# Supervisor engine module for a modular Ethernet switch

**Who needs it and why**
- Operators of chassis switches need one plug-in card that switches, routes and manages the whole chassis. With a standby card running, it is changed live from the front.

**What it must do**
- Carry at least 40 Gbit/s line rate to each of six line cards, in 6 Gbit/s lanes.
- Front: four SFP+ uplinks (bay size to INF-8074), console and management RJ45, USB A and B, SD card, status lamps.
- One person changes it, with no loose parts and at most a screwdriver.
- Connectors resist with up to 500 N over the last 5 mm; no hand should need over 80 N.
- Mass: at most 2.5 kg.
- Power: at most 150 W at 12 V. Earth connects before supply.

**Chassis slot (fixed)**
- Horizontal slots at 42.4 mm pitch. Fronts of neighbouring modules must be earthed to each other.
- Guides for a board 362 mm wide and 2.4 mm thick, with static contacts on the outer 6 mm.
- At each side a steel flange, 1.5 mm thick. Inner edges are 367 mm apart; front face lies 266.9 mm ahead of the connectors' noses.
- M3 threads 374.6 mm apart, 14.7 mm above the board's top.
- Backplane connectors, seen from the backplane, from the centre: 10 wafers at -148 mm, 17 at -11.5, 50 at +85.8, three-blade power at +27.

**Environment**
- Air at 0 to 40 °C, 3 m/s, from side to side. It may warm by 15 K at most.
- Chip cases stay below 95 °C.

**Business**
- 20,000 a year.
- Metalwork, cooling parts and front, without board and electronics: 45 dollars at most.

**Design reasoning**

## What the slot leaves open

The chassis fixes the board's width and thickness, the connector places and the flange at each side. Three problems remain: moving the card against 500 N by hand, removing the heat of fast chips, and closing the front electrically.

The 77 signal wafers centre 34 mm off the middle, toward the 50-wafer connector. With the flanges gripped about 185 mm out, that side takes 500 x (185 + 34) / 370 = 296 N. At 42.4 mm pitch I make the front 39.4 mm high over its flanges, which leaves 3.0 mm to the next module for an earth contact.

## Drawing 500 N home by hand

Captive M3 screws alone could pull the card in. At 0.5 mm pitch, 5 mm of connector travel takes ten turns a side, done alternately, and a screw can't push the card out again. I use two ejector levers, and leave the screws only to hold the card.

Each lever turns on a 6 mm shoulder rivet, 10 mm inboard of the chassis flange's edge. A claw behind the flange pulls the card in, and a heel on the flange's front pushes it out. Pushing out is harder: the heel bears up to 13.1 mm from the pivot over the first 5 mm, and the handle's end is 52 mm away. On the heavier side that gives 296 x 13.1 / 52 = 75 N. Friction at 0.15 adds about 5 N.

The swing is 70 degrees. At that angle the claw's rounded corner stands 9.3 mm outboard of the pivot and passes the flange edge at 10 mm. At 60 degrees it would stand at 11.3 mm and foul.

The levers are 2 mm steel C45, hardened to 36 HRC. Where the handle leaves the body it is 6.2 mm deep, so 80 N at 43.5 mm gives 80 x 43.5 / (2 x 6.2² / 6) = 270 MPa, far below the steel's strength of about 1,100 MPa. A second rivet stops the open lever, and a wave washer on the pivot holds it where it is left.

## One folded tray under the board

The levers shouldn't bear on the laminate's corners. A steel carrier lies under the board, takes their forces in two lugs at its front corners and spreads them over the 23 screws that clamp the board. Gussets widen each lug's root from 19 to 45 mm.

The faceplate needs side support up to its ears. Two cast brackets would do this, but they add a tool, screws and finishing, and the cost aim speaks against them. Instead the carrier's own sheet folds up into wings. They pass beside the board, which narrows to 345 mm there, then step out 6 mm. Tabs folded from the wings hold the faceplate with four countersunk screws.

Carrier and faceplate are zinc-coated steel, 1.2 mm thick, and weigh about 1.0 kg together. In 1.6 mm they would gain 0.34 kg, the whole mass reserve.

The board stands on 5 mm standoffs pressed into the floor, 3.8 mm above the steel. Solder tails come 1 mm through, so a 0.25 mm polycarbonate film covers most of the floor.

## Closing the front

Flanges run along the faceplate's top and bottom. A strip of 37 phosphor bronze fingers on the top flange crests at 3.66 mm. The next module's underside, 3.0 mm up, presses it down by 0.66 mm.

The four transceivers share one nickel silver cage: cover, floor and three dividers, with bays 14 x 8.95 mm at 14.25 mm pitch. Three ground springs touch each transceiver. A sprung tongue catches its latch post, and a bowed spring at the back throws it out when released. A collar round the cage backs a conductive foam gasket, squeezed from 2.5 to 1.7 mm behind the faceplate. The RJ45 and USB jacks bring their own panel fingers.

## Six sinks, held in three ways

Two 35 mm chips give off 30 W each, the processor 18 W, and four smaller chips 5 to 7 W each. One common heat sink looks simple, but the chips' tops lie 2.5 to 3.9 mm above the board, and a 3.5 mm base over them all, about 270 x 160 mm, would weigh 0.41 kg before it has fins. All six separate sinks weigh 0.32 kg. Copper sinks would weigh 1.06 kg and break the mass limit. I take six black anodised aluminium sinks, with fins along the airflow.

The two large sinks have 19 fins at 3.25 mm pitch. Their corners are cut down to the base for four sprung shoulder screws. Each spring, shortened from 9.5 to 6.7 mm at 4 N/mm, gives 11 N, so 44 N press each chip. The screw's shoulder seats on a spacer soldered to the board, so tightening it can't overload the chip.

Screw sets on every sink would add cost. The processor, lookup and bridge sinks are held by four wire clips hooked under soldered anchors. The front sink is light and stays on its adhesive pad.

The wings take up only the front of each side. Behind them the side is open for 205 x 35 mm.

## Lanes and power

At 6 Gbit/s a lane, 40 Gbit/s needs seven lanes; I lay eight to each slot, so 48. With four for the uplinks and 16 to the forwarding chip, the fabric chip has 68. The board has fourteen layers.

The load is 135 W, or 11.25 A at 12 V, on blades rated at 20 A. The earth blade is 1.2 mm longer than the supply blades.

## Making 20,000 a year

- **Carrier:** blanked in a die, then bent on a brake. Bend radius equals thickness, and reliefs end the bends.
- **Faceplate, finger strip, cage parts and their springs:** stamped, in progressive dies where they have bends.
- **Levers:** blanked, hardened, tumbled and zinc plated.
- **Rivets:** cold headed, their tails spun flush after fitting.
- **Heat sinks:** extruded, sawn, milled and drilled.
- **Wire clips and sink springs:** bent and coiled from stainless wire.
- **Films and gaskets:** cut with steel-rule dies.

Bought: chips, converters, connectors, jacks, sockets, standoffs, press nuts, screws, light pipes, anchors and thermal pads.

## Putting it together

1. Press the standoffs into the bare carrier; rivet on the levers while an anvil still reaches the heads. Add press nuts and film.
2. Fit captive screws, light pipes and finger strip to the faceplate; screw it to the carrier and stick on the overlay.
3. Solder the board, press in the backplane connectors, then add the gaskets.
4. Lower the board behind the faceplate's top flange and slide it 24.5 mm forward, the last 6.5 mm on its standoffs. The cage has to pass 4.55 mm beyond the faceplate's inner face.
5. Screw the board down; fit memory, cell, pads, sinks, clips and sprung screws.

## Check against the brief

- **Slot, guides, flange, threads, connector places:** met; the board is 362 x 2.4 mm with its outer 6 mm clear of parts, the screws stand 374.6 mm apart and 14.7 mm up, the flange's front lies 266.9 mm ahead of the noses, and the connectors stand at -148, -11.5, +27 and +85.8 mm. The steel is 41.6 mm high at its tallest, from the floor to the top of the ears, in a 42.4 mm pitch.
- **Line rate:** 48 Gbit/s a slot on paper. To be tested: the lanes need a field solver's check, and the routing must be matched to each chip's final ball map.
- **Front ports:** met as ports. Each uplink has one lane, which must run at 10 Gbit/s, not 6, for full SFP+ speed; to be tested.
- **Lamps:** to be tested; 19 light pipes are in place, but the light sources behind them aren't worked out here and must be added to the board.
- **Hand force:** not met yet. It is about 80 N with friction on the heavier side, so nothing is left of the 80 N allowed, and the drag of guides and earthing fingers comes on top. The handle must become longer, or the heel move nearer the pivot, before release.
- **No loose parts, screwdriver at most:** met; the two screws stay in their ferrules.
- **Mass:** met by estimate, about 2.2 kg: sheet metal 1.0, board 0.45, sinks 0.32, the rest 0.4.
- **Power:** to be tested; estimated at 135 W. The chips and the memory module take 115 W of it, and the rest goes to transceivers and converter losses.
- **Earth first:** met, by 1.2 mm. Live change also needs an inrush limiter ahead of the input capacitors, which isn't in the model yet.
- **Air warming:** 135 W at 15 K needs 7.9 l/s of air at 40 °C, or 26 cm² at 3 m/s; the open side has 72 cm². To be tested with the sinks in the way.
- **Chip cases:** the shorter large sink has 380 cm² of fins. At 25 W/m²K that is 32 K above the air, so 87 °C in air already warmed by 15 K. To be tested; spreading in the base takes some of the 8 K left. The chips without sinks, up to 2 W each, rely on the board's copper to carry off their heat; their case temperatures have still to be worked out.
- **Earthed fronts:** fingers and gaskets provide the contact; shielding is to be tested. The weakest places are the two lever slots, 29.5 x 2.4 mm each.
- **Volume:** the processes suit 20,000 a year.
- **Cost:** not costed; metalwork, cooling parts and front have to be priced against the 45 dollars. Folded wings, common sheet and wire clips serve it.

One more point is open: the film ends 236.5 mm from the board's rear edge, so the jacks' pins further forward rely on the 2.8 mm air gap above bare steel. Film must be added under them, unless the gap is shown to stand the RJ45 jack's 1,500 V.

design.py (build123d, millimetres) builds the pieces and their assembly, and ends with product, the parts list, where each made piece names the folder of its shop programs. Its other words: bodies: what moves as one, the first standing still; joins: how the copies of a body hold; joints: a tree, each at 0 in the pose drawn; holds_by: the pair that keeps a setting, or hand, or load; stops: copies that meet at the end of a range; springs: their two ends; order: each copy with the way it comes from, and how far; show: about six seconds of the product at work; stands: false if it is held, hung or bolted down; mounted: what a wall, door or bench holds; part_of: the larger machine; yearly: how many are made in a year; spec: the ratings, loads, sizes and flows of such a product; aside: pushed off its place meanwhile; tools: tool points with their payload. Part 1 of 2:

FILE: design.py
"""Supervisor engine module for a modular Ethernet switch.

Places are given in the card's frame: origin in the middle of the board's backplane edge, on its top face; the faceplate lies toward +y.
"""
from math import cos, radians, sin, tan

from build123d import *


# Board
BOARD_W, BOARD_D, BOARD_T = 362, 256, 2.4
NECK_W, NECK_Y = 345, 205  # narrower between the carrier's wings
GUIDE_STRIP = 6
KEY_X, KEY_W, KEY_D = -124.5, 7, 21
RECESSES, RECESS_D = [(-170, -133), (-33, 7), (19, 146)], 2
TOOLING_HOLE = (171, 14)
BOARD_SLIDE = 6.5  # the board slides this far on its standoffs to bring the ports through the front
SCREWS = [(-167, 232), (-64, 232), (18, 232), (72.5, 232), (167, 232), (-98.5, 183.5), (171.5, 144.5), (-168.5, 117),
          (-95.5, 120.5), (-17.5, 84.5), (-103, 41), (171.5, 26), (-167, 31), (55.5, 46), (69, 108)]
SCREW_HOLE, TAIL_HOLE, PIN_HOLE, PEG_HOLE, PEG_D = 3.4, 1, 0.8, 0.6, 0.7

# Faceplate and carrier
SHEET, BEND_R, RELIEF = 1.2, 1.2, 1.5
STANDOFF_L, STANDOFF_D = 5, 5.4
PAN_Z = -BOARD_T - STANDOFF_L + SHEET  # top of the carrier's floor and of the faceplate's lower flange
UNDER_Z, TOP_Z = PAN_Z - SHEET, 32
FACE_Y, FLANGE_Y = 258.5, 242
FRONT_Y = FACE_Y + SHEET
FACE_W, EAR_Z, EAR_H = 384.5, -3.8, 38
LIP_W, LIP_L, LIP_ANGLE = 313, 3.5, 25
CAPTIVE_X, CAPTIVE_Z, CAPTIVE_HOLE, CAPTIVE_STROKE, FLARE = 187.3, 14.7, 6.4, 5, 0.6
PAN_W, PAN_Y, SEAM = 355, 13.5, 0.5
LUG_X, LUG_OUT, GUSSET_X, GUSSET_Y = 152, 179, 126, 255  # the floor's two gusseted lugs carry the levers
WING_Y, WING_FRONT = 206, 237
WING_X, JOG, JOG_Z, WING_TOP = 173.6, 6, 4.5, 29.5
WING_SLOPE = [(WING_Y, 17), (239, WING_TOP)]
WING_SLOTS, WING_SLOT_W, WING_SLOT_RUN = [(212, 16.5), (221, 19.5), (230, 21.5)], 4, 4.5
WING_HOLES = [(245, 21, 11), (249, 9, 3)]
TAB_X, TAB_SCREW_X = 170.5, 174.4
NUT_D, NUT_H, NUT_HOLE, NUT_KNURL = 5.5, 2.8, 4.2, 4.3
TABS = [(-1, 9.5, 4.7), (21.5, WING_TOP, 25.4)]  # lower edge, upper edge, screw
SINK_HEAD, SINK_HOLE = 5, 3.3  # countersinks under the overlay
FILM, FILM_W, FILM_HOLE = 0.25, 324, 7.5

# Ports and lamps
CAGE_X, CAGE_Y, CAGE_Z, CAGE_T = -128.3, 214, 0.4, 0.25
BAY_W, BAY_H, BAY_D, BAYS = 14, 8.95, 48.8, 4  # SFP cage, INF-8074
BAY_PITCH = BAY_W + CAGE_T
CAGE_W, CAGE_L, CAGE_H = BAYS * BAY_PITCH + CAGE_T, BAY_D + CAGE_T, CAGE_Z + BAY_H + 2 * CAGE_T
BAY_XS = [(i - (BAYS - 1) / 2) * BAY_PITCH for i in range(BAYS)]
DIVIDER_XS = [x + BAY_PITCH / 2 for x in BAY_XS[:-1]]
TAIL_W, TAIL_L, FOOT_W = 0.7, BOARD_T + 1, 3  # solder tails come through the board
CAGE_TAILS, DIVIDER_TAILS, DIVIDER_TABS, TAB_W, SLIT_H = [5, 15, 25, 35], [20, 34], [8, 26, 45], 2, 2.5
CAGE_VENTS, VENT_D = [(x + dx, y + dx) for x in BAY_XS for dx in (-3, 3) for y in range(8, 38, 7)], 1.2
CATCH_Y, CATCH, SOCKET_Y, FLOOR_Y = CAGE_L - 2.35, 3, 11.7, 12  # latch window and socket for a transceiver whose stop bears on the mouth, INF-8074
TONGUE_W, TONGUE_Y, TONGUE_KNEE, TONGUE_SET, TONGUE_LIP, TONGUE_LEAD = 5.5, 33.5, 38, 0.65, 1.5, 30  # set up into the bay by the latch post's height
TONGUE_ROOM = 0.9  # notches under the cage let the tongues bend down
KICK_T, KICK_R, KICK_RAIL, KICK_SLIT, KICK_POST, KICK_H = 0.2, 0.8, 0.85, 0.35, 0.7, 6.7  # a seated transceiver flattens its bow by 0.8, with 14 N
KICK_SECTION = [(-6.85, KICK_T / 2), (-5.9, KICK_T / 2), (0.2, 2), (6.3, KICK_T / 2)]
GROUND_T, GROUND_PITCH, GROUND_FINGERS, GROUND_SLIT, GROUND_R = 0.12, 2.5, 3, 0.3, 0.4  # fingers on the roof and both sides of each bay
GROUND_SECTION = [(0, GROUND_T / 2), (2, GROUND_T / 2), (7.5, 0.6), (8.3, 0.52)]
COLLAR_Y, COLLAR_T, COLLAR_W, GASKET_T, GASKET_W, FRAME_BELOW = FACE_Y - 1.7, 0.4, 1.5, 2.5, 3, 1.8
RJ_X, RJ_W, RJ_D, RJ_H, RJ_PITCH = -75, 30.5, 21.5, 13.3, 14
RJ_SILL, RJ_PORT, RJ_WIDE_SLOT, RJ_NARROW_SLOT = 1.8, (11.9, 6.85), (6.3, 8.4), (4.06, 10.3)  # widths, and heights over the sill, IEC 60603-7
RJ_CATCH, RJ_STOP, RJ_NOSE, RJ_STOP_H = 2.4, 6.2, 8.7, 2.5  # the plug's stop and the room for its nose count from the back of the catch
USB_X, USB_W, USB_D, USB_H = -5, 15, 14, 21
PORT_Y, PORT_GAP, PORT_FINGER = 260, 0.4, (2.5, 2, 1)
SD_X, SD_Y, SD_W, SD_L, SD_H = -37.4, 224.7, 34.5, 31.5, 7
SD_TAILS, SD_REAR_TAILS = [5, 15, 25], [-10, 0, 10]
SD_GASKET_L, SD_GASKET_T, SD_GASKET_Y = 4, 1.5, FACE_Y + 0.3
SD_Z, SD_SLOT, SD_RECESS, SD_RECESS_D = 3, (25, 3), (30, 6.5), 1.8
RESET, RESET_W, RESET_STROKE = (143.5, 4), 7, 0.25
LAMP_D, PIPE_RIB, PIPE_HEAD, PIPE_L, LAMP_WINDOW = 2, 2.1, 2.5, 3.2, 3
LAMPS = [(x, 2.2) for x in (168.7, 128, *range(114, 78, -5), -94.8, -163)] + [(x, -2.7) for x in (-79.8, -105.6, -111.5, -119.8, -125.7, -133.8, -148)]
WINDOWS = [(CAGE_X, CAGE_W, CAGE_Z, CAGE_H), (RJ_X, RJ_W, 0, RJ_H), (USB_X, USB_W, 0, USB_H)]
OVERLAY_X, OVERLAY_Z = (-179, 191.5), (-4.8, 29)

# Shielding fingers
FINGER_T, FINGER_PITCH, FINGERS, FINGER_L, FINGER_SLIT = 0.08, 9.45, 37, 359, 0.3
FINGER_SECTION, FINGER_RADII = [(254, FINGER_T / 2), (246.5, FINGER_T / 2), (246.5, 2), (251.3, 3.9), (255.8, 1.7)], [1, 1, 3]
FINGER_ROOT, FINGER_HOLE, FINGER_HOLE_AT = 248, 1.8, 2.4

# The chassis' flange: with the levers closed, the ears' ferrules seat on its front and the claws lie on its back
CHASSIS_X, CHASSIS_Y, CHASSIS_T = 183.5, FACE_Y - FLARE, 1.5

# Ejector levers
PIVOT_X, PIVOT_Y, LEVER_T, SWING, THROAT = 173.5, 252, 2, 70, 3.4
LEVER_REST, LEVER_NECK = FRONT_Y + FILM - PIVOT_Y, 7  # closed, the handle lies on the front
EDGE_X, CLAW_Y = CHASSIS_X - PIVOT_X, CHASSIS_Y - CHASSIS_T - PIVOT_Y
LEVER = [(6, -7), (15.8, -1.5), (15.8, CLAW_Y), (EDGE_X - 2, CLAW_Y), (EDGE_X - 2, CLAW_Y + THROAT), (EDGE_X + 1, CLAW_Y + THROAT), (EDGE_X + 0.5, 11), (1.5, 16.5),
         (-50.5, 14.5), (-50.5, 10), (-45.5, LEVER_REST), (-39.5, LEVER_REST), (-LEVER_NECK, 10), (-LEVER_NECK, -3), (-4, -6.5)]
LEVER_TIP, LEVER_TIP_D, LEVER_HOLE = (-50.5, 13), 7.5, 6.2
STOP_R, STOP_ANGLE = 11.5, 173  # open, the tail meets a second rivet
WAVE_T, WAVE_GAP = 0.2, 0.4
SHOULDER_D, SHOULDER_L, RIVET_D, RIVET_HEAD, RIVET_HOLE, RIVET_SINK = 6, LEVER_T + WAVE_GAP, 4.4, (9, 0.8), 4.5, 5.8
STOP_X, STOP_Y = PIVOT_X + STOP_R * cos(radians(STOP_ANGLE)), PIVOT_Y + STOP_R * sin(radians(STOP_ANGLE))
RIVETS = [(s * x, y) for x, y in ((PIVOT_X, PIVOT_Y), (STOP_X, STOP_Y)) for s in (1, -1)]
BOARD_Z = -UNDER_Z

# Heat sinks: width along the fins, fins, pitch, base, height
FIN, SLOT_W, SINK_Z, ASIC_SINK_Z, ASIC_PROFILE = 1, 1.6, 3, 4, (19, 3.25, 3.5, 23)
REAR_SINK, FORE_SINK = (70, *ASIC_PROFILE), (60, *ASIC_PROFILE)
CPU_SINK, LOOKUP_SINK, BRIDGE_SINK, UPLINK_SINK = (44, 16, 2.95, 2.5, 24), (26.5, 20, 3.2, 2.5, 25.5), (21, 16, 2.4, 2.5, 20), (27, 11, 2.7, 2.5, 24)
ASICS, REAR_SINK_SHIFT = [(96.8, 69.8), (104.2, 141)], 2.8
CPU, LOOKUP, BRIDGE, UPLINK = (-4.8, 141.5), (43.6, 143), (-134.6, 59.8), (116.8, 202)
LOOKUPS = [(LOOKUP[0], LOOKUP[1] + s * 5 * LOOKUP_SINK[2]) for s in (-1, 1)]
STEP_W, STEP_FINS, STEP_R = 39.4, 4, 3  # the corners are cut down to the base for the screws
FORE_CHAMFER = 2  # on both top corners of the long fins
POST_PITCH, POST_HOLE, POST_D, POST_L, POST_THREAD = (52.2, 48), 4.5, 4, 14, 7
SPACER_D, SPACER_T = 6, 1  # soldered to the board; the screw's shoulder seats on it
POSTS = [(x + i * POST_PITCH[0] / 2, y + j * POST_PITCH[1] / 2) for x, y in ASICS for i in (-1, 1) for j in (-1, 1)]
WASHER_Z, WASHER_T = ASIC_SINK_Z + REAR_SINK[3], 0.8
SPRING_D, SPRING_WIRE, SPRING_L = 5.8, 0.7, SPACER_T + POST_L - WASHER_Z - WASHER_T
WIRE_R, ANCHOR_W, ANCHOR_H, ANCHOR_WIRE, CLIP_KNEE = 1.5, 4, 8.2, 0.8, 3.5
HOOK_FALL, HOOK_RISE, HOOK_LEG, HOOK_TIP = 75, 42, 4.8, 5.4  # the V of a hook: slopes and lengths of its two legs
LONG_CLIP, SHORT_CLIP = (26.7, 19.5, 1.3), (17.8, 15.5, 1.1)  # from the chip to an anchor across and along the card, and the wire
CLIP_Z = SINK_Z + CPU_SINK[3]
CLIPS = [(CPU, LONG_CLIP), *[(at, SHORT_CLIP) for at in (*LOOKUPS, BRIDGE)]]
ANCHORS = [(x + s * span, y - s * arm) for (x, y), (span, arm, _) in CLIPS for s in (1, -1)]
LARGE_PAD, CPU_PAD, SMALL_PAD = (33, 0.1), (31, 0.2), (21, 0.5)  # width and pressed thickness; they cover the lids
ASIC_H, CPU_H, CHIP_H = ASIC_SINK_Z - LARGE_PAD[1], SINK_Z - CPU_PAD[1], SINK_Z - SMALL_PAD[1]

# Backplane connectors: middle, wafers, side of the guide block
WAFER, ROW_PITCH, ROWS, ROW_Z = 2, 2.25, 8, 5.1
NOSE_Y, NOSE_H, WAFER_Y, WAFER_H, GUIDE_W = -9, 18.6, 17, 15.1, 8
LEFT_PLUG, MIDDLE_PLUG, RIGHT_PLUG = (-148, 10, -1), (-11.5, 17, 0), (85.8, 50, 1)
POWER_X, POWER_W, POWER_Y, POWER_H, POWER_STEP = 27, 11.3, 14, 12, (9, 9)  # behind the cap the body steps down over its tails
BLADE_W, BLADE_T, EARTH_L, SUPPLY_L, EARTH_Z, BLADE_PITCH = 5.4, 0.6, 8.9, 7.7, 5.1, 4  # supply above, return below, and the longer earth between them
CAP_Y, CAP_T, CAP_HOLE, CAP_STUDS, CAP_HOLES = -1.2, 0.4, 2.2, [(-2, 0.4), (0, 4.4), (2, 0.4)], [(-6, 0.4), (-4, 4.4), (4, 4.4), (6, 0.4)]
PLUGS = {"Left": LEFT_PLUG, "Middle": MIDDLE_PLUG, "Right": RIGHT_PLUG}
PEG_Y, TAIL_ROWS, TAIL_ROW_PITCH, POWER_TAILS, POWER_ROW_PITCH = 4, 12, 1.1, 5, 2.2  # press-fit tails: eight signals and four earths a wafer

# Larger parts on the board
ASIC_W, CPU_W, LOOKUP_W, BRIDGE_W, FPGA_W, CONTROL_W, PHY_W, BUFFER = 35, 33, 23, 19, 27, 25, 19, (15, 13)
FPGA, CONTROL, PHY, BUFFERS = (-59, 66), (-63.6, 117), (-130.4, 170), [(150.5, y) for y in (126.5, 146, 165.5)]
DIMM, DIMM_Z, DIMM_TILT, DIMM_W, DIMM_H = (-19, 206), 3.4, 22.5, 82, 30
LATCH_PIVOT, LATCH_SWING, LATCH_TONGUE, DIMM_SEAT = (2, 2), 20, 2.6, 5  # each latch turns on a pin in the socket's end
CELL, CELL_D, CELL_H, CELL_Z, HOLDER_W, HOLDER_L = (-162.3, 151.2), 16, 3.2, 1.8, 14.4, 20.5  # CR1632, IEC 60086
FLASH, FLASH_SIZE = (-72.3, 160.5), (22, 20)
SERVICE, SHROUD_W, SHROUD_L, SHROUD_H, SHROUD_T = (-88.8, 15), 14.5, 16, 6.4, 0.4
LARGE_CAN, SMALL_CAN, LARGE_CANS, INLET_CAN = (10, 12.5), (8, 10), [(-72.9, 28.5), (3.5, 231.7)], (-109.4, 11.4)
CORE_MODULE, SQUARE_MODULE, NARROW_MODULE, MODULE_H = (25, 18), (16, 14.5), (11, 25), 3
CORE_MODULES, SQUARE_MODULES, NARROW_MODULES = [(155.8, 63), (144, 232)], [(163, 94), (163, 109.5)], [(65.8, 214)]
CHOKE, SQUARE_CHOKE, SMALL_CHOKE = (10.5, 10, 7.5), (14, 12, 7.5), (7, 7, 4.3)
CHOKES = [(x - 6, y) for x, y in CORE_MODULES] + [(x, y + 6) for x, y in NARROW_MODULES]
REGULATORS, PHASE_PITCH = [(150.4, 192), (-97, 148)], 10.8  # two converters of two phases each stand on the main board itself
SMALL_CHOKES = [(x, y + s * PHASE_PITCH / 2) for x, y in REGULATORS for s in (-1, 1)]

UP = (Align.CENTER, Align.CENTER, Align.MIN)
DOWN = (Align.CENTER, Align.CENTER, Align.MAX)
BACK = (Align.CENTER, Align.MAX, Align.MIN)
AHEAD = (Align.CENTER, Align.MIN, Align.MIN)
CUT = Mode.SUBTRACT

FACE_SECTION = [(FLANGE_Y, PAN_Z - SHEET / 2), (FACE_Y + SHEET / 2, PAN_Z - SHEET / 2), (FACE_Y + SHEET / 2, TOP_Z - SHEET / 2), (FLANGE_Y, TOP_Z - SHEET / 2)]
LIP_SECTION = FACE_SECTION[:3] + [(FLANGE_Y + LIP_L, TOP_Z - SHEET / 2), (FLANGE_Y + LIP_L * (1 - cos(radians(LIP_ANGLE))), TOP_Z - SHEET / 2 - LIP_L * sin(radians(LIP_ANGLE)))]
FLANGE_CORNER = [(GUSSET_X - SEAM, FLANGE_Y), (LUG_X - SEAM, FLANGE_Y), (LUG_X - SEAM, GUSSET_Y + SEAM)]
WING_SECTION = [(0, PAN_Z - SHEET / 2), (WING_X, PAN_Z - SHEET / 2), (WING_X, JOG_Z), (WING_X + JOG, JOG_Z + JOG), (WING_X + JOG, WING_TOP)]
TAB_SECTION = [(WING_X + JOG, FACE_Y - 4), (WING_X + JOG, FACE_Y - SHEET / 2), (TAB_X, FACE_Y - SHEET / 2)]
TONGUE_SECTION = [(y, z + CAGE_T / 2) for y, z in ((TONGUE_Y, 0), (TONGUE_KNEE, 0), (CAGE_L - TONGUE_LIP, TONGUE_SET), (CAGE_L, TONGUE_SET - TONGUE_LIP * tan(radians(TONGUE_LEAD))))]


def bent(points, t, radius):
    """Section of sheet t thick along a middle line, with the inside radius (or radii) of its bends."""
    radii = radius if isinstance(radius, list) else [radius] * (len(points) - 2)
    with BuildSketch() as section:
        with BuildLine():
            FilletPolyline(*points, radius=[r + t / 2 for r in radii])
        trace(line_width=t)
    return section.sketch


def front(y):
    """Sketch plane across the card with x and z as its axes; it extrudes toward the backplane."""
    return Plane.XZ.offset(-y)


def spans(a, b, c, d):
    """Rectangle from a to b across and from c to d up."""
    return Polygon((a, c), (b, c), (b, d), (a, d), align=None, mode=Mode.PRIVATE)


def pin_row(x, y, count, pitch):
    return [(x + (i - (count - 1) / 2) * pitch, y) for i in range(count)]


def shield_tails(w, side_tails, rear_tails):
    return [(s * (w - CAGE_T) / 2, y) for s in (-1, 1) for y in side_tails] + [(x, CAGE_T / 2) for x in rear_tails]


CAGE_HOLES = [(CAGE_X + x, CAGE_Y + y) for x, y in shield_tails(CAGE_W, CAGE_TAILS, BAY_XS) + [(x, y) for x in DIVIDER_XS for y in DIVIDER_TAILS]]
SD_HOLES = [(SD_X + x, SD_Y + y) for x, y in shield_tails(SD_W, SD_TAILS, SD_REAR_TAILS)]
ANCHOR_HOLES = [[(x, y + s * ANCHOR_W / 2) for s in (-1, 1)] for x, y in ANCHORS]
PLUG_HOLES = {side: [at for j in range(TAIL_ROWS) for at in pin_row(x, PEG_Y + j * TAIL_ROW_PITCH, wafers, WAFER)] for side, (x, wafers, _) in PLUGS.items()}
POWER_HOLES = [at for j in range(POWER_TAILS) for at in pin_row(POWER_X, PEG_Y + j * POWER_ROW_PITCH, POWER_TAILS, WAFER)]
RJ_PINS = pin_row(RJ_X - RJ_PITCH / 2, PORT_Y - 16, 10, 1.5) + pin_row(RJ_X + RJ_PITCH / 2, PORT_Y - 16, 8, 1.5)
USB_PINS = pin_row(USB_X, PORT_Y - 12, 4, 2.3) + pin_row(USB_X, PORT_Y - 9, 4, 2.3)
RJ_LEGS, USB_LEGS = pin_row(RJ_X, PORT_Y - 9, 2, RJ_W - 2), pin_row(USB_X, PORT_Y - 7, 2, USB_W - 2)
SERVICE_PINS, RESET_LEGS = pin_row(SERVICE[0], SERVICE[1] + 5.5, 5, 2.6), pin_row(RESET[0], BOARD_D - 6, 2, RESET_W - 0.4)
TAILS = sum(ANCHOR_HOLES, CAGE_HOLES + SD_HOLES + RJ_LEGS + USB_LEGS + SERVICE_PINS + RESET_LEGS)
# All 949 press-fit holes are drilled; the solid shows the two at the ends of each field's first row
PEGS = [pick(at for at in field if at[1] == PEG_Y) for field in (*PLUG_HOLES.values(), POWER_HOLES) for pick in (min, max)]


def board_outline():
    with BuildSketch() as outline:
        Rectangle(BOARD_W, NECK_Y, align=(Align.CENTER, Align.MIN))
        Rectangle(NECK_W, BOARD_D, align=(Align.CENTER, Align.MIN))
        for a, b in RECESSES:
            add(spans(a, b, 0, RECESS_D), mode=CUT)
        with Locations((KEY_X, 0)):
            SlotOverall(2 * KEY_D, KEY_W, rotation=90, mode=CUT)
        chamfer([v for v in outline.vertices() if abs(v.X - KEY_X) < KEY_W and v.Y < 1], 1.5)
        chamfer(outline.vertices().group_by(Axis.Y)[-1], 3)
        fillet([v for v in outline.vertices() if abs(v.X) > NECK_W / 2 - 1 and v.Y < NECK_Y + 1 or abs(v.Y - RECESS_D) < 0.1], 1)
    return outline.sketch


def make_board():
    with BuildPart() as board:
        with BuildSketch():
            add(board_outline())
            for places, d in ((SCREWS + POSTS + [TOOLING_HOLE], SCREW_HOLE), (TAILS, TAIL_HOLE), (RJ_PINS + USB_PINS, PIN_HOLE), (PEGS, PEG_HOLE)):
                with Locations(*places):
                    Circle(d / 2, mode=CUT)
        extrude(amount=BOARD_T)
    return board.part


def port_windows():
    with BuildSketch() as windows:
        for x, w, low, high in WINDOWS:
            with Locations((x, (low + high) / 2)):
                RectangleRounded(w + 2 * PORT_GAP, high - low + 2 * PORT_GAP, 0.6)
        with Locations(*[(CAGE_X + x, CAGE_Z) for x in BAY_XS]):
            RectangleRounded(TONGUE_W + 2 * PORT_GAP, 2 * TONGUE_ROOM, 0.3)
        with Locations(*LAMPS, RESET):
            Circle(LAMP_D / 2)
    return windows.sketch

def make_faceplate():
    with BuildPart() as plate:
        with BuildSketch(Plane.YZ):
            add(bent(LIP_SECTION, SHEET, BEND_R))
        extrude(amount=LIP_W / 2)
        with BuildSketch(Plane.YZ.offset(LIP_W / 2)):
            add(bent(FACE_SECTION, SHEET, BEND_R))
        extrude(amount=(BOARD_W - LIP_W) / 2)
        with Locations((LIP_W / 2 + RELIEF / 2, FLANGE_Y, TOP_Z)):
            Box(RELIEF, 2 * (LIP_L + RELIEF), 2 * SHEET, mode=CUT)
        with BuildSketch(front(FRONT_Y)):
            add(spans(LUG_X - SEAM, FACE_W / 2, UNDER_Z, EAR_Z))
        extrude(amount=FRONT_Y - FLANGE_Y, mode=CUT)
        with BuildSketch(Plane.XY.offset(UNDER_Z)):
            Polygon(*FLANGE_CORNER, align=None)
        extrude(amount=SHEET, mode=CUT)
        with BuildSketch(front(FRONT_Y)) as ear:
            add(spans(BOARD_W / 2 + SHEET, FACE_W / 2, EAR_Z, EAR_Z + EAR_H))
            add(spans(BOARD_W / 2, FACE_W / 2, EAR_Z, TOP_Z - 3))
            fillet(ear.vertices().group_by(Axis.X)[-1], 1.5)
            with Locations((CAPTIVE_X, CAPTIVE_Z)):
                Circle(CAPTIVE_HOLE / 2, mode=CUT)
        extrude(amount=SHEET)
        with Locations(*[Plane((TAB_SCREW_X, FRONT_Y, z), z_dir=(0, 1, 0)) for _, _, z in TABS]):
            CounterSinkHole(SINK_HOLE / 2, SINK_HEAD / 2, SHEET, 90)
        mirror(about=Plane.YZ)
        # finger recess round the SD slot
        for y, mode in ((FACE_Y, Mode.ADD), (FRONT_Y, CUT)):
            with BuildSketch(front(y - SD_RECESS_D)):
                with Locations((SD_X, SD_Z)):
                    RectangleRounded(*SD_RECESS, 1)
            extrude(amount=-SD_RECESS_D, taper=-45, mode=mode)
        with BuildSketch(front(FRONT_Y)):
            add(port_windows())
            with Locations((SD_X, SD_Z)):
                RectangleRounded(*SD_SLOT, 0.6)
        extrude(amount=SHEET + SD_RECESS_D, mode=CUT)
    return plate.part


def carrier_floor():
    """Half of the floor, with a relief at each end of the wing's bend."""
    with BuildSketch() as floor:
        add(spans(0, PAN_W / 2, PAN_Y, WING_Y - RELIEF))
        add(spans(LUG_X, LUG_OUT, WING_FRONT + RELIEF, FRONT_Y))
        fillet([v for v in floor.vertices() if v.X > WING_X], 2)
        add(spans(0, WING_X - 2.5, PAN_Y, FLANGE_Y - SEAM))
        Polygon((GUSSET_X, FLANGE_Y - SEAM), (LUG_X, FLANGE_Y - SEAM), (LUG_X, GUSSET_Y), align=None)
        fillet(floor.vertices().sort_by_distance((WING_X - 2.5, WING_FRONT + RELIEF, 0))[0], 1)
    return floor.sketch


def make_carrier():
    outer = WING_X + JOG
    with BuildPart() as carrier:
        with BuildSketch(Plane.XY.offset(UNDER_Z)):
            add(carrier_floor())
        extrude(amount=SHEET)
        with BuildSketch(front(WING_FRONT)):
            add(bent(WING_SECTION, SHEET, BEND_R))
        extrude(amount=WING_FRONT - WING_Y)
        with BuildSketch(Plane.YZ.offset(outer - SHEET / 2)):
            add(spans(WING_FRONT, FACE_Y - 3, JOG_Z + JOG + RELIEF, WING_TOP))
            add(spans(WING_FRONT + RELIEF, FACE_Y - 3, TABS[0][0], WING_TOP))
        extrude(amount=SHEET)
        for low, high, z in TABS:
            with BuildSketch(Plane.XY.offset(low)):
                add(bent(TAB_SECTION, SHEET, BEND_R))
            extrude(amount=high - low)
            with Locations(Plane((TAB_SCREW_X, FACE_Y - SHEET, z), z_dir=(0, -1, 0))):
                Hole(NUT_HOLE / 2, SHEET)
        with BuildSketch(Plane.YZ.offset(outer)):
            Polygon(*WING_SLOPE, (WING_Y, WING_TOP), align=None)
            for y, z, d in WING_HOLES:
                with Locations((y, z)):
                    Circle(d / 2)
            for y, top in WING_SLOTS:
                with Locations((y, JOG_Z + JOG + 3)):
                    SlotOverall(2 * (top - JOG_Z - JOG - 3), WING_SLOT_W, rotation=90)
                add(spans(y - WING_SLOT_W / 2, y + WING_SLOT_W / 2, JOG_Z + JOG - 1, JOG_Z + JOG + 3))
        extrude(amount=SHEET, both=True, mode=CUT)
        with BuildSketch(Plane((outer, 0, JOG_Z + JOG), x_dir=(0, 1, 0), z_dir=(1, 0, -1))):
            with Locations(*[(y, 0) for y, _ in WING_SLOTS]):
                SlotOverall(2 * WING_SLOT_RUN, WING_SLOT_W, rotation=90)
        extrude(amount=SHEET, both=True, mode=CUT)
        mirror(about=Plane.YZ)
        with Locations(*[(x, y, PAN_Z) for x, y in SCREWS + POSTS]):
            Hole(STANDOFF_D / 2, SHEET)
        with Locations(*[Plane((x, y, UNDER_Z), z_dir=(0, 0, -1)) for x, y in RIVETS]):
            CounterSinkHole(RIVET_HOLE / 2, RIVET_SINK / 2, SHEET, 90)
    return carrier.part


def make_insulator():
    with BuildPart() as film:
        with BuildSketch():
            with Locations((0, (PAN_Y + WING_FRONT) / 2)):
                RectangleRounded(FILM_W, WING_FRONT - PAN_Y - 1, 3)
            with Locations(*SCREWS, *POSTS):
                Circle(FILM_HOLE / 2, mode=CUT)
        extrude(amount=FILM)
    return film.part


def make_overlay():
    with BuildPart() as overlay:
        with BuildSketch() as film:
            add(spans(*OVERLAY_X, *OVERLAY_Z))
            for s in (1, -1):
                add(spans(*sorted((s * (PIVOT_X - LEVER_NECK - 1), s * FACE_W / 2)), UNDER_Z, EAR_Z), mode=CUT)
            add(port_windows(), mode=CUT)
            with Locations(*LAMPS):
                Circle(LAMP_WINDOW / 2, mode=CUT)
            with Locations((SD_X, SD_Z)):
                RectangleRounded(*[size + 2 * SD_RECESS_D + 1 for size in SD_RECESS], 3, mode=CUT)
            with Locations((CAPTIVE_X + 5, CAPTIVE_Z)):
                SlotCenterToCenter(10, 10.4, mode=CUT)
        extrude(amount=FILM)
    return overlay.part


def make_finger_strip():
    (y0, z0), (y1, z1) = FINGER_SECTION[2:4]
    slope = Plane((0, y0, z0), x_dir=(1, 0, 0), z_dir=(0, z0 - z1, y1 - y0))
    with BuildPart() as strip:
        with BuildSketch(Plane.YZ):
            add(bent(FINGER_SECTION, FINGER_T, FINGER_RADII))
        extrude(amount=FINGER_L / 2, both=True)
        with BuildSketch(slope):
            with Locations((0, FINGER_HOLE_AT)), GridLocations(FINGER_PITCH, 0, FINGERS, 1):
                Circle(FINGER_HOLE / 2)
        extrude(amount=FINGER_T, both=True, mode=CUT)
        with GridLocations(FINGER_PITCH, 0, FINGERS + 1, 1):
            with Locations((0, FINGER_ROOT, 0)):
                Box(FINGER_SLIT, 5, 5, align=BACK, mode=CUT)
            with Locations((0, FINGER_ROOT, 0.5)):
                Box(FINGER_SLIT, 10, 5, align=AHEAD, mode=CUT)
    return strip.part


def make_lever():
    face, way = SHOULDER_D / 2, Rot(0, 0, STOP_ANGLE + SWING)
    tail = [(way * Pos(u, v)).position for u, v in ((STOP_R - 4, face), (STOP_R + 1.5, face), (STOP_R + 1.5, face + 3))]
    with BuildPart() as lever:
        with BuildSketch() as blank:
            Polygon(*LEVER, *[(p.X, p.Y) for p in tail], align=None)
            fillet([v for v in blank.vertices() if v.X > -10], 1)
            with Locations(LEVER_TIP):
                Circle(LEVER_TIP_D / 2)
            Circle(LEVER_HOLE / 2, mode=CUT)
        extrude(amount=LEVER_T / 2, both=True)
    return lever.part


def make_rivet():
    """Shoulder rivet, its tail spun flush into a countersink."""
    with BuildPart() as rivet:
        Cylinder(SHOULDER_D / 2, SHOULDER_L, align=DOWN)
        Cylinder(RIVET_D / 2, SHEET, align=UP)
        with Locations((0, 0, -SHOULDER_L)):
            Cylinder(RIVET_HEAD[0] / 2, RIVET_HEAD[1], align=DOWN)
        with Locations((0, 0, SHEET)):
            Cone(RIVET_D / 2, RIVET_SINK / 2, (RIVET_SINK - RIVET_D) / 2, align=DOWN)
        fillet(rivet.edges().filter_by(GeomType.CIRCLE).sort_by(Axis.Z)[0], 0.4)
    return rivet.part


def wall(a, b, h, tails, slits=()):
    """Side view of a shield's wall from a to b: it stands on feet, each with a solder tail or a slit for a divider."""
    with BuildSketch() as side:
        add(spans(a, b, CAGE_Z, h))
        for at in (*tails, *slits):
            add(spans(at - FOOT_W / 2, at + FOOT_W / 2, 0, h))
        for at in tails:
            add(spans(at - TAIL_W / 2, at + TAIL_W / 2, -TAIL_L, 0))
        for at in slits:
            add(spans(at - CAGE_T / 2 - 0.05, at + CAGE_T / 2 + 0.05, 0, SLIT_H + 0.1), mode=CUT)
    return side.sketch


def make_shield(w, length, h, side_tails, rear_tails, slits=()):
    """Roof with two sides and a back folded down; the back's outer face lies at y = 0."""
    t, edge, roof = CAGE_T, 3 * CAGE_T, h - CAGE_T / 2
    with BuildPart() as shield:
        with BuildSketch(front(length)):
            add(bent([(t / 2 - w / 2, h - 2), (t / 2 - w / 2, roof), (w / 2 - t / 2, roof), (w / 2 - t / 2, h - 2)], t, t))
        extrude(amount=length - edge)
        with BuildSketch(Plane.YZ):
            add(bent([(t / 2, h - 2), (t / 2, roof), (2, roof)], t, t))
        extrude(amount=w / 2 - edge, both=True)
        with BuildSketch(Plane.YZ.offset(-w / 2), Plane.YZ.offset(w / 2 - t)):
            add(wall(edge, length, h - 2, side_tails))
        extrude(amount=t)
        with BuildSketch(front(t)):
            add(wall(edge - w / 2, w / 2 - edge, h - 2, rear_tails, slits))
        extrude(amount=t)
    return shield.part


def make_cage_cover():
    with BuildPart() as cover:
        add(make_shield(CAGE_W, CAGE_L, CAGE_H, CAGE_TAILS, BAY_XS, DIVIDER_XS))
        with BuildSketch(Plane.XY.offset(CAGE_H)):
            with Locations(*CAGE_VENTS):
                Circle(VENT_D / 2)
            with Locations(*[(x, y) for x in DIVIDER_XS for y in DIVIDER_TABS]):
                Rectangle(CAGE_T + 0.1, TAB_W + 0.1)
        extrude(amount=-CAGE_T, mode=CUT)
    return cover.part


def make_sd_cover():
    return make_shield(SD_W, SD_L, SD_H, SD_TAILS, SD_REAR_TAILS)


def make_cage_floor():
    with BuildPart() as floor:
        with BuildSketch():
            add(spans(CAGE_T - CAGE_W / 2, CAGE_W / 2 - CAGE_T, FLOOR_Y, CAGE_L))
            for x in BAY_XS:
                add(spans(x - TONGUE_W / 2 - 0.5, x + TONGUE_W / 2 + 0.5, TONGUE_Y, CAGE_L), mode=CUT)
            with Locations(*[(x, y) for x in DIVIDER_XS for y in DIVIDER_TAILS]):
                Rectangle(CAGE_T + 0.1, FOOT_W + 0.1, mode=CUT)
        extrude(amount=CAGE_T)
        # a sprung tongue in each bay catches the transceiver's latch post
        with BuildSketch(*[Plane.YZ.offset(x) for x in BAY_XS]):
            add(bent(TONGUE_SECTION, CAGE_T, CAGE_T))
        extrude(amount=TONGUE_W / 2, both=True)
        with Locations(*[(x, CATCH_Y, 0) for x in BAY_XS]):
            Box(CATCH, CATCH, 2 * TONGUE_SET, align=BACK, mode=CUT)
    return floor.part


def make_cage_divider():
    with BuildPart() as divider:
        with BuildSketch():
            add(spans(CAGE_T + KICK_T, CAGE_L, CAGE_Z + CAGE_T, CAGE_H - CAGE_T))
            add(spans(0, 2 * CAGE_T, CAGE_H - 3 * CAGE_T, CAGE_H), mode=CUT)
            add(spans(0, 1, CAGE_Z + CAGE_T, SLIT_H))  # enters the back wall's slit, and carries the kick-out spring's rail
            for y in DIVIDER_TAILS:
                add(spans(y - FOOT_W / 2, y + FOOT_W / 2, 0, 1))
                add(spans(y - TAIL_W / 2, y + TAIL_W / 2, -TAIL_L, 0))
            for y in DIVIDER_TABS:
                add(spans(y - TAB_W / 2, y + TAB_W / 2, 1, CAGE_H))
        extrude(amount=CAGE_T / 2, both=True)
    return divider.part


def kick_rail():
    """Seen along the bays: a rail that the dividers shut in against the back wall, with a post for each bow and a lug between two dividers."""
    start = KICK_SECTION[0][0]
    with BuildSketch() as rail:
        add(spans(BAY_XS[0] + start, BAY_XS[-1] - start, 0, KICK_RAIL))
        add(spans(BAY_XS[1] + start, BAY_XS[1] - start, -KICK_RAIL, 0))
        for x in BAY_XS:
            add(spans(x + start, x + start + KICK_POST, 0, KICK_H))
    return rail.sketch


def make_kick_spring():
    """A bow in each bay, with both ends on the back wall; it throws the transceiver out when the tongue lets go."""
    with BuildPart() as spring:
        with BuildSketch(front(KICK_T)):
            add(kick_rail())
        extrude(amount=KICK_T)
        with BuildSketch(Plane.XY.offset(KICK_H)):
            with Locations(*[(x, 0) for x in BAY_XS]):
                add(bent(KICK_SECTION, KICK_T, KICK_R))
        extrude(amount=KICK_RAIL + KICK_SLIT - KICK_H)
    return spring.part


def make_ground_spring():
    """Comb that earths the transceiver's shell; its foot lies at the mouth, and its fingers point into the bay."""
    with BuildPart() as spring:
        with BuildSketch(Plane.YZ):
            add(bent(GROUND_SECTION, GROUND_T, GROUND_R))
        extrude(amount=(GROUND_FINGERS * GROUND_PITCH - GROUND_SLIT) / 2, both=True)
        with Locations((0, GROUND_SECTION[1][0] - GROUND_SLIT, 0)), GridLocations(GROUND_PITCH, 0, GROUND_FINGERS - 1, 1):
            Box(GROUND_SLIT, 10, 1, align=AHEAD, mode=CUT)
    return spring.part


def cage_frame(width):
    """Flat frame round all four sides of the cage, with a notch under each tongue."""
    with BuildSketch() as frame:
        add(spans(-CAGE_W / 2 - width, CAGE_W / 2 + width, CAGE_Z - FRAME_BELOW, CAGE_H + width))
        fillet(frame.vertices(), width)
        add(spans(-CAGE_W / 2, CAGE_W / 2, CAGE_Z, CAGE_H), mode=CUT)
        with Locations(*[(x, CAGE_Z) for x in BAY_XS]):
            Rectangle(TONGUE_W + 2 * PORT_GAP, 2 * TONGUE_SET, mode=CUT)
    return frame.sketch


def make_cage_collar():
    """Backs the gasket; it has a forked tooth over each bay."""
    with BuildPart() as collar:
        with BuildSketch():
            add(cage_frame(COLLAR_W))
            for x in BAY_XS:
                add(spans(x - 2.7, x + 2.7, CAGE_H + 1, CAGE_H + GASKET_W))
                add(spans(x - 0.8, x + 0.8, CAGE_H + GASKET_W - 0.8, CAGE_H + GASKET_W), mode=CUT)
        extrude(amount=COLLAR_T)
    return collar.part


def make_cage_gasket():
    with BuildPart() as gasket:
        with BuildSketch():
            add(cage_frame(GASKET_W))
        extrude(amount=GASKET_T)
    return gasket.part


def make_sd_gasket():
    with BuildPart() as gasket:
        Box(SD_W, SD_GASKET_L, SD_GASKET_T, align=BACK)
    return gasket.part


def sink_section(fins, pitch, base, h):
    with BuildSketch() as section:
        Rectangle((fins - 1) * pitch + FIN, base, align=(Align.CENTER, Align.MIN))
        with GridLocations(pitch, 0, fins, 1):
            Rectangle(FIN, h, align=(Align.CENTER, Align.MIN))
    return section.sketch


def make_sink(size, slotted=False):
    w, fins, pitch, base, h = size
    with BuildPart() as sink:
        with BuildSketch(Plane.YZ):
            add(sink_section(fins, pitch, base, h))
        extrude(amount=w / 2, both=True)
        if slotted:
            with Locations((0, 0, base)):
                Box(SLOT_W, fins * pitch, h, align=UP, mode=CUT)
    return sink.part


def step_y(size):
    """Where the corner steps of a large sink end: just short of the first full fin."""
    _, fins, pitch, _, _ = size
    return ((fins - 1) / 2 - STEP_FINS) * pitch + FIN / 2 + 0.3


def make_stepped_sink(size, shift=0, corner=0):
    w, _, _, base, h = size
    with BuildPart() as sink:
        with Locations((shift, 0, 0)):
            add(make_sink(size))
        if corner:
            chamfer(sink.edges().filter_by(Axis.Y).group_by(Axis.Z)[-1], corner)
        with BuildSketch(Plane.XY.offset(base)):
            with GridLocations(STEP_W + w, 2 * step_y(size) + w, 2, 2):
                RectangleRounded(w, w, STEP_R)
        extrude(amount=h, mode=CUT)
        with GridLocations(*POST_PITCH, 2, 2):
            Hole(POST_HOLE / 2)
    return sink.part


def make_pad(w, t):
    with BuildPart() as pad:
        with BuildSketch():
            RectangleRounded(w, w, 1)
        extrude(amount=t)
    return pad.part


def clip_path(span, arm, wire):
    """A bar across the sink, and at each end an arm that rises to a V hook; the anchor lies in the V's bend."""
    fall, rise = Vector(1, 0).rotate(Axis.Y, HOOK_FALL), Vector(1, 0).rotate(Axis.Y, -HOOK_RISE)
    centre = Vector(span, -arm, ANCHOR_H - CLIP_Z + WIRE_R - wire / 2)
    point = centre + (fall - rise) * WIRE_R / sin(radians(HOOK_FALL + HOOK_RISE))
    top = point - fall * HOOK_LEG
    half = [(top.X, 0, wire / 2), (top.X, -CLIP_KNEE, wire / 2), *map(tuple, (top, point, point + rise * HOOK_TIP))]
    return [(-x, -y, z) for x, y, z in reversed(half)] + half


def make_wire(points, d, radius):
    with BuildPart() as wire:
        with BuildLine() as path:
            FilletPolyline(*points, radius=radius)
        with BuildSketch(Plane(points[0], z_dir=Vector(points[1]) - Vector(points[0]))):
            Circle(d / 2)
        sweep(path=path.wire())
    return wire.part


def make_clip(size):
    return make_wire(clip_path(*size), size[2], WIRE_R)


def make_anchor():
    top, y = ANCHOR_H + ANCHOR_WIRE / 2, ANCHOR_W / 2
    wire = make_wire([(0, -y, -TAIL_L), (0, -y, top), (0, y, top), (0, y, -TAIL_L)], ANCHOR_WIRE, 1.5)
    with BuildPart() as anchor:
        add(wire)
        with GridLocations(0, ANCHOR_W, 1, 2):
            Cylinder(0.75, 0.4, align=UP)  # it stands on a collar on each leg
    return anchor.part


def make_ring(outside, bore, h):
    """Washers, spacers and coil springs."""
    with BuildPart() as ring:
        Cylinder(outside / 2, h, align=UP)
        Hole(bore / 2)
    return ring.part


def make_turned(*profile):
    with BuildPart() as turned:
        with BuildSketch(Plane.XZ):
            Polygon(*profile, align=None)
        revolve()
    return turned.part


def make_screw(*profile):
    """A turned screw with a cross recess in the end that its profile names last."""
    with BuildPart() as screw:
        add(make_turned(*profile))
        with Locations((0, 0, profile[-1][1])), PolarLocations(0, 2, angular_range=180):
            Box(2.8, 0.7, 0.8, align=DOWN, mode=CUT)
    return screw.part

def make_board_screw():
    with BuildPart() as screw:
        add(make_screw((0, -6), (1.5, -6), (1.5, 0), (2.8, 0), (2.8, 2.4), (0, 2.4)))
        fillet(screw.edges().filter_by(GeomType.CIRCLE).sort_by(Axis.Z)[-1], 1.3)
    return screw.part


def make_face_screw():
    return make_screw((0, -5), (1.5, -5), (1.5, -1), (SINK_HEAD / 2, 0), (0, 0))


def make_standoff():
    r = STANDOFF_D / 2  # its hexagon head sinks flush into the floor, and is drawn round and 0.1 tight
    return make_turned((1.5, 0), (r + 0.05, 0), (r + 0.05, 0.9), (r, 0.9), (r, STANDOFF_L), (1.5, STANDOFF_L))


def make_press_nut():
    return make_turned((1.5, -NUT_H), (NUT_D / 2, -NUT_H), (NUT_D / 2, 0), (NUT_KNURL / 2, 0), (NUT_KNURL / 2, SHEET - 0.1), (1.5, SHEET - 0.1))


def make_post_screw():
    return make_screw((0, -POST_THREAD), (1.5, -POST_THREAD), (1.5, 0), (POST_D / 2, 0), (POST_D / 2, POST_L), (3.1, POST_L), (3.1, POST_L + 2), (2.7, POST_L + 2.4), (0, POST_L + 2.4))


def make_ferrule():
    neck = CAPTIVE_HOLE / 2
    return make_turned((2.7, -FLARE), (4.8, -FLARE), (4.8, 0), (neck, 0), (neck, SHEET), (4.5, SHEET), (4.5, 3.7), (3.5, 4.7), (1.25, 4.7), (1.25, 3.7), (2.7, 3.7))


def make_captive_screw():
    seat = 4.7 + CAPTIVE_STROKE
    with BuildPart() as screw:
        add(make_turned((0, -0.3), (1.5, -0.3), (1.5, 3.7), (1.15, 3.7), (1.15, seat + 5), (2.9, seat + 5), (2.9, seat), (3.4, seat), (5, seat + 2), (5, seat + 9), (4.2, seat + 10), (0, seat + 10)))
        with Locations((0, 0, seat + 10)):
            Box(10, 1, 1.2, align=DOWN, mode=CUT)
        with Locations((0, 0, seat + 2.5)), PolarLocations(5, 30):
            Box(0.5, 0.5, 6, rotation=(0, 0, 45), align=UP, mode=CUT)
    return screw.part


def make_light_pipe():
    r, rib, head = LAMP_D / 2, PIPE_RIB / 2, PIPE_HEAD / 2
    return make_turned((0, 0), (r, 0), (r, PIPE_L - SHEET), (rib, PIPE_L - 0.9), (rib, PIPE_L - FILM), (head, PIPE_L - FILM), (head, PIPE_L), (0, PIPE_L))


def make_reset_switch():
    """Right-angle tactile switch; its plunger lies behind the faceplate's pin hole."""
    with BuildPart() as switch:
        Box(RESET_W, 4, RESET[1] + RESET_W / 2, align=BACK)
        with GridLocations(RESET_W - 0.4, 0, 2, 1):
            Box(0.4, 6.5, 3, align=BACK)
        with Locations(Plane((0, 0, RESET[1]), z_dir=(0, 1, 0))):
            Hole(1.8, 1)
    return switch.part


def make_can(d, h):
    """Electrolytic capacitor on its seat."""
    with BuildPart() as can:
        add(make_turned((0, 0), (d / 2, 0), (d / 2, 2.4), (d / 2 - 0.4, 3), (d / 2, 3.6), (d / 2, h), (0, h)))
        fillet(can.edges().sort_by(Axis.Z)[-1], 0.5)
        Box(d + 0.3, d + 0.3, 1.2, align=UP)
    return can.part


def make_chip(w, d, h, lid=0):
    """Ball-grid package: substrate, and a lid or moulded cap that stands in from its edge."""
    with BuildPart() as chip:
        Box(w, d, h / 2 if lid else h, align=UP)
        if lid:
            with BuildSketch():
                RectangleRounded(w - 2 * lid, d - 2 * lid, 1.5)
            extrude(amount=h)
    return chip.part


def make_module(w, d, chokes):
    """Converter's own small board on its pins, with switches and capacitors beside the choke's place."""
    with BuildPart() as module:
        with Locations((0, 0, MODULE_H)):
            Box(w, d, 1.2, align=DOWN)
        with GridLocations(4.5, d - 2, int(w / 4.5), 2):
            Box(2, 2, MODULE_H - 1, align=UP)
        with Locations(*[(x, y, MODULE_H) for x, y in chokes]):
            Box(2.5, 3.2, 2, align=UP)
    return module.part


def make_choke(w, d, h):
    with BuildPart() as choke:
        Box(w, d, h, align=UP)
        fillet(choke.edges().filter_by(Axis.Z), 0.6)
        with Locations((0, -d / 2, h / 2)):
            Box(w / 2, 2, h / 2, mode=CUT)
    return choke.part


def make_square_choke():
    """Ferrite block that stands over its module's parts on four straps."""
    w, d, h = SQUARE_CHOKE
    with BuildPart() as choke:
        with Locations((0, 0, h)):
            Box(w, d, h - 2.1, align=DOWN)
        fillet(choke.edges().filter_by(Axis.Z), 0.6)
        chamfer(choke.edges().group_by(Axis.Z)[-1], 0.3)
        with GridLocations(6.6, d, 2, 2):
            Box(1.8, 1.2, h - 2, align=UP)
        with GridLocations(5.6, d, 2, 2):
            Box(2.8, 1.2, 3.2, align=UP)
    return choke.part


def make_small_choke():
    with BuildPart() as choke:
        Box(*SMALL_CHOKE, align=UP)
        fillet(choke.edges().filter_by(Axis.Z), 0.4)
    return choke.part


def make_flash():
    with BuildPart() as flash:
        Box(*FLASH_SIZE, 1.2, align=UP)
        with Locations((-5, 0, 0)):
            Box(11, 18, 2.6, align=UP)
        with Locations((6, 2, 0)):
            Box(8, 8, 2.4, align=UP)
    return flash.part


def pegs(pitch):
    with BuildPart() as pair:
        with Locations((0, PEG_Y, 0)), GridLocations(pitch, 0, 2, 1):
            Cylinder(PEG_D / 2, BOARD_T, align=DOWN)
    return pair.part


def make_signal_plug(_, wafers, guide):
    """Wafers of eight sockets; of the press-fit tails only the two at the ends are drawn."""
    w, low = wafers * WAFER, ROW_Z - NOSE_H / 2
    with BuildPart() as plug:
        with BuildSketch(front(RECESS_D)):
            with Locations((0, ROW_Z)):
                Rectangle(w, NOSE_H)
                with GridLocations(WAFER, NOSE_H, wafers + 1, 2):
                    Rectangle(0.9, 0.9, rotation=45, mode=CUT)
        extrude(amount=RECESS_D - NOSE_Y)
        with Locations((0, -3, 0)):
            Box(w, WAFER_Y + 3, WAFER_H, align=AHEAD)
        with Locations((0, NOSE_Y, ROW_Z)), Locations(Rot(90, 0, 0)):
            with GridLocations(WAFER, ROW_PITCH, wafers, ROWS):
                Box(0.9, 1, 8, mode=CUT)
            with GridLocations(WAFER, 0, wafers - 1, 1):
                Box(0.3, NOSE_H, 1.2, mode=CUT)
        add(pegs(w - WAFER))
        if guide:
            with Locations((guide * (w + GUIDE_W) / 2, 0, 0)):
                with Locations((0, -5, 0)):
                    Box(GUIDE_W, WAFER_Y + 5, WAFER_H, align=AHEAD)
                with Locations((0, -5, low + 0.5)):
                    Box(GUIDE_W, RECESS_D + 5, NOSE_H, align=AHEAD)
                with Locations((guide * (GUIDE_W - 1.2) / 2, NOSE_Y, low + 0.5)):
                    Box(1.2, 5, NOSE_H - 0.5, align=AHEAD)
                with Locations((0, -5, 8.8), (0, -5, 2)), Locations(Rot(90, 0, 0)):
                    CounterSinkHole(1.7, 2.3, 6.5, 60)
    return plug.part


def make_stiffener(_, wafers, guide):
    places = wafers + abs(guide) * GUIDE_W // WAFER
    with BuildPart() as stiffener:
        with BuildSketch(Plane.YZ):
            Polygon((-3, WAFER_H), (WAFER_Y, WAFER_H), (WAFER_Y, 3), (WAFER_Y + 0.4, 3), (WAFER_Y + 0.4, WAFER_H + 0.4), (-3, WAFER_H + 0.4), align=None)
        extrude(amount=places * WAFER / 2, both=True)
        with BuildSketch(Plane.XY.offset(WAFER_H)):
            for y, length in ((1, 5.5), (9.5, 1)):
                with Locations((0, y)), GridLocations(WAFER, 0, places, 1):
                    Rectangle(1.2, length)
        extrude(amount=1, mode=CUT)
    return Pos(guide * GUIDE_W / 2) * stiffener.part


def make_power_plug():
    with BuildPart() as plug:
        with Locations((0, NOSE_Y, -3.5)):
            Box(POWER_W, RECESS_D - NOSE_Y, POWER_H + 3.5, align=AHEAD)
        chamfer(plug.edges().filter_by(Axis.Z).group_by(Axis.Y)[0] + plug.edges().filter_by(Axis.Y).group_by(Axis.Z)[0], 1)
        Box(POWER_W, POWER_STEP[0], POWER_H, align=AHEAD)
        Box(POWER_W, POWER_Y, POWER_STEP[1], align=AHEAD)
        with Locations((0, NOSE_Y, -2.3)):
            Box(POWER_W - 2.4, -NOSE_Y, POWER_H + 1.6, align=AHEAD, mode=CUT)
        with Locations(*[(x, y, POWER_H) for x, y in CAP_STUDS]):
            Cylinder(CAP_HOLE / 2, CAP_T + 0.6, align=UP)
        fillet(plug.edges().group_by(Axis.Z)[-1], 0.5)
        add(pegs((POWER_TAILS - 1) * WAFER))
    return plug.part


def make_power_cap():
    """Angle of sheet over the module's top and back, on three studs."""
    back, low = POWER_STEP[0], POWER_STEP[1] - POWER_H
    with BuildPart() as cap:
        with BuildSketch(Plane.YZ):
            Polygon((CAP_Y, 0), (back, 0), (back, low), (back + CAP_T, low), (back + CAP_T, CAP_T), (CAP_Y, CAP_T), align=None)
        extrude(amount=POWER_W / 2, both=True)
        fillet(cap.edges().filter_by(Axis.X).group_by(Axis.Z)[-1].sort_by(Axis.Y)[-1], CAP_T)
        with Locations(*CAP_STUDS, *CAP_HOLES):
            Cylinder(CAP_HOLE / 2, CAP_T, align=UP, mode=CUT)
    return cap.part


def make_blade(length):
    with BuildPart() as blade:
        Box(BLADE_W, length, BLADE_T, align=(Align.CENTER, Align.MAX, Align.CENTER))
        chamfer(blade.edges().filter_by(Axis.X).group_by(Axis.Y)[0], 0.15)
        Box(POWER_W - 3, 3.5, BLADE_T, align=(Align.CENTER, Align.MAX, Align.CENTER))
    return blade.part


def jack_shield(w, h, xs, zs):
    """Fingers on all four sides of a jack, which bear on the back of the faceplate."""
    y = FACE_Y - PORT_Y
    with BuildPart() as fingers:
        with Locations(*[Location((x, y, z), (0, turn, 0)) for x in xs for z, turn in ((h, 0), (0, 180))],
                       *[Location((s * w / 2, y, z), (0, 90 * s, 0)) for z in zs for s in (1, -1)]):
            Box(*PORT_FINGER, align=BACK)
    return fingers.part


def jack_legs(x0, legs):
    with BuildPart() as pair:
        with Locations(*[(x - x0, y - PORT_Y) for x, y in legs]):
            Box(CAGE_T, TAIL_W, TAIL_L, align=DOWN)
    return pair.part


def make_rj45():
    """Two RJ45 jacks, IEC 60603-7, latch up; the mouths lie at y = 0."""
    with BuildPart() as jack:
        Box(RJ_W, RJ_D, RJ_H, align=BACK)
        with GridLocations(RJ_PITCH, 0, 2, 1):
            with Locations((0, 0, RJ_SILL)):
                for w, h in (RJ_PORT, RJ_WIDE_SLOT, RJ_NARROW_SLOT):
                    Box(w, RJ_CATCH + RJ_NOSE, h, align=BACK, mode=CUT)
            with Locations((0, -RJ_CATCH, RJ_SILL)):
                Box(RJ_WIDE_SLOT[0], RJ_NOSE, RJ_NARROW_SLOT[1], align=BACK, mode=CUT)  # the latch springs up behind the catch
            with Locations((0, -RJ_CATCH - RJ_STOP, RJ_SILL)):
                Box(RJ_PORT[0], RJ_NOSE - RJ_STOP, RJ_STOP_H, align=BACK)  # the plug's body stops here, and its nose passes over
            with Locations(Plane((2, -RJ_D, 9.5), z_dir=(0, -1, 0))):
                Hole(1.2, 0.5)
        with Locations((0, -RJ_D, 0)), GridLocations(RJ_W / 2, 0, 2, 1):
            Box(RJ_W / 2 - 1.2, 0.5, 1.5, align=AHEAD, mode=CUT)  # the shield's back ends above the board
        add(jack_shield(RJ_W, RJ_H, (-12.5, 0, 12.5), (4.5, 9.5)))
        add(jack_legs(RJ_X, RJ_LEGS))
    return jack.part


def make_usb():
    """USB type A over type B; the mouths lie at y = 0."""
    with BuildPart() as jack:
        Box(USB_W, USB_D, USB_H, align=BACK)
        with BuildSketch(Plane.XZ) as mouths:
            with Locations((0, 6.5)):
                Rectangle(8.45, 7.8)
                chamfer(mouths.vertices().group_by(Axis.Y)[-1], 1.5)
                Rectangle(5.6, 3.2, mode=CUT)
            with Locations((0, 17)):
                Rectangle(12.5, 5.1)
            with Locations((0, 18)):
                Rectangle(11.1, 1.85, mode=CUT)
        extrude(amount=9, mode=CUT)
        with Locations(*[(0, -USB_D, z) for z in (6, 10, 14, 18)]):
            Box(9, 0.6, 0.8)
        add(jack_shield(USB_W, USB_H, (-4, 4), (4, 10.5, 17)))
        add(jack_legs(USB_X, USB_LEGS))
    return jack.part


def make_socket(w, d, h, slot_w, slot_h, slot_d, z):
    """Card socket with its mouth at y = 0."""
    with BuildPart() as socket:
        Box(w, d, h, align=BACK)
        with Locations((0, 0, z - slot_h / 2)):
            Box(slot_w, slot_d, slot_h, align=BACK, mode=CUT)
    return socket.part
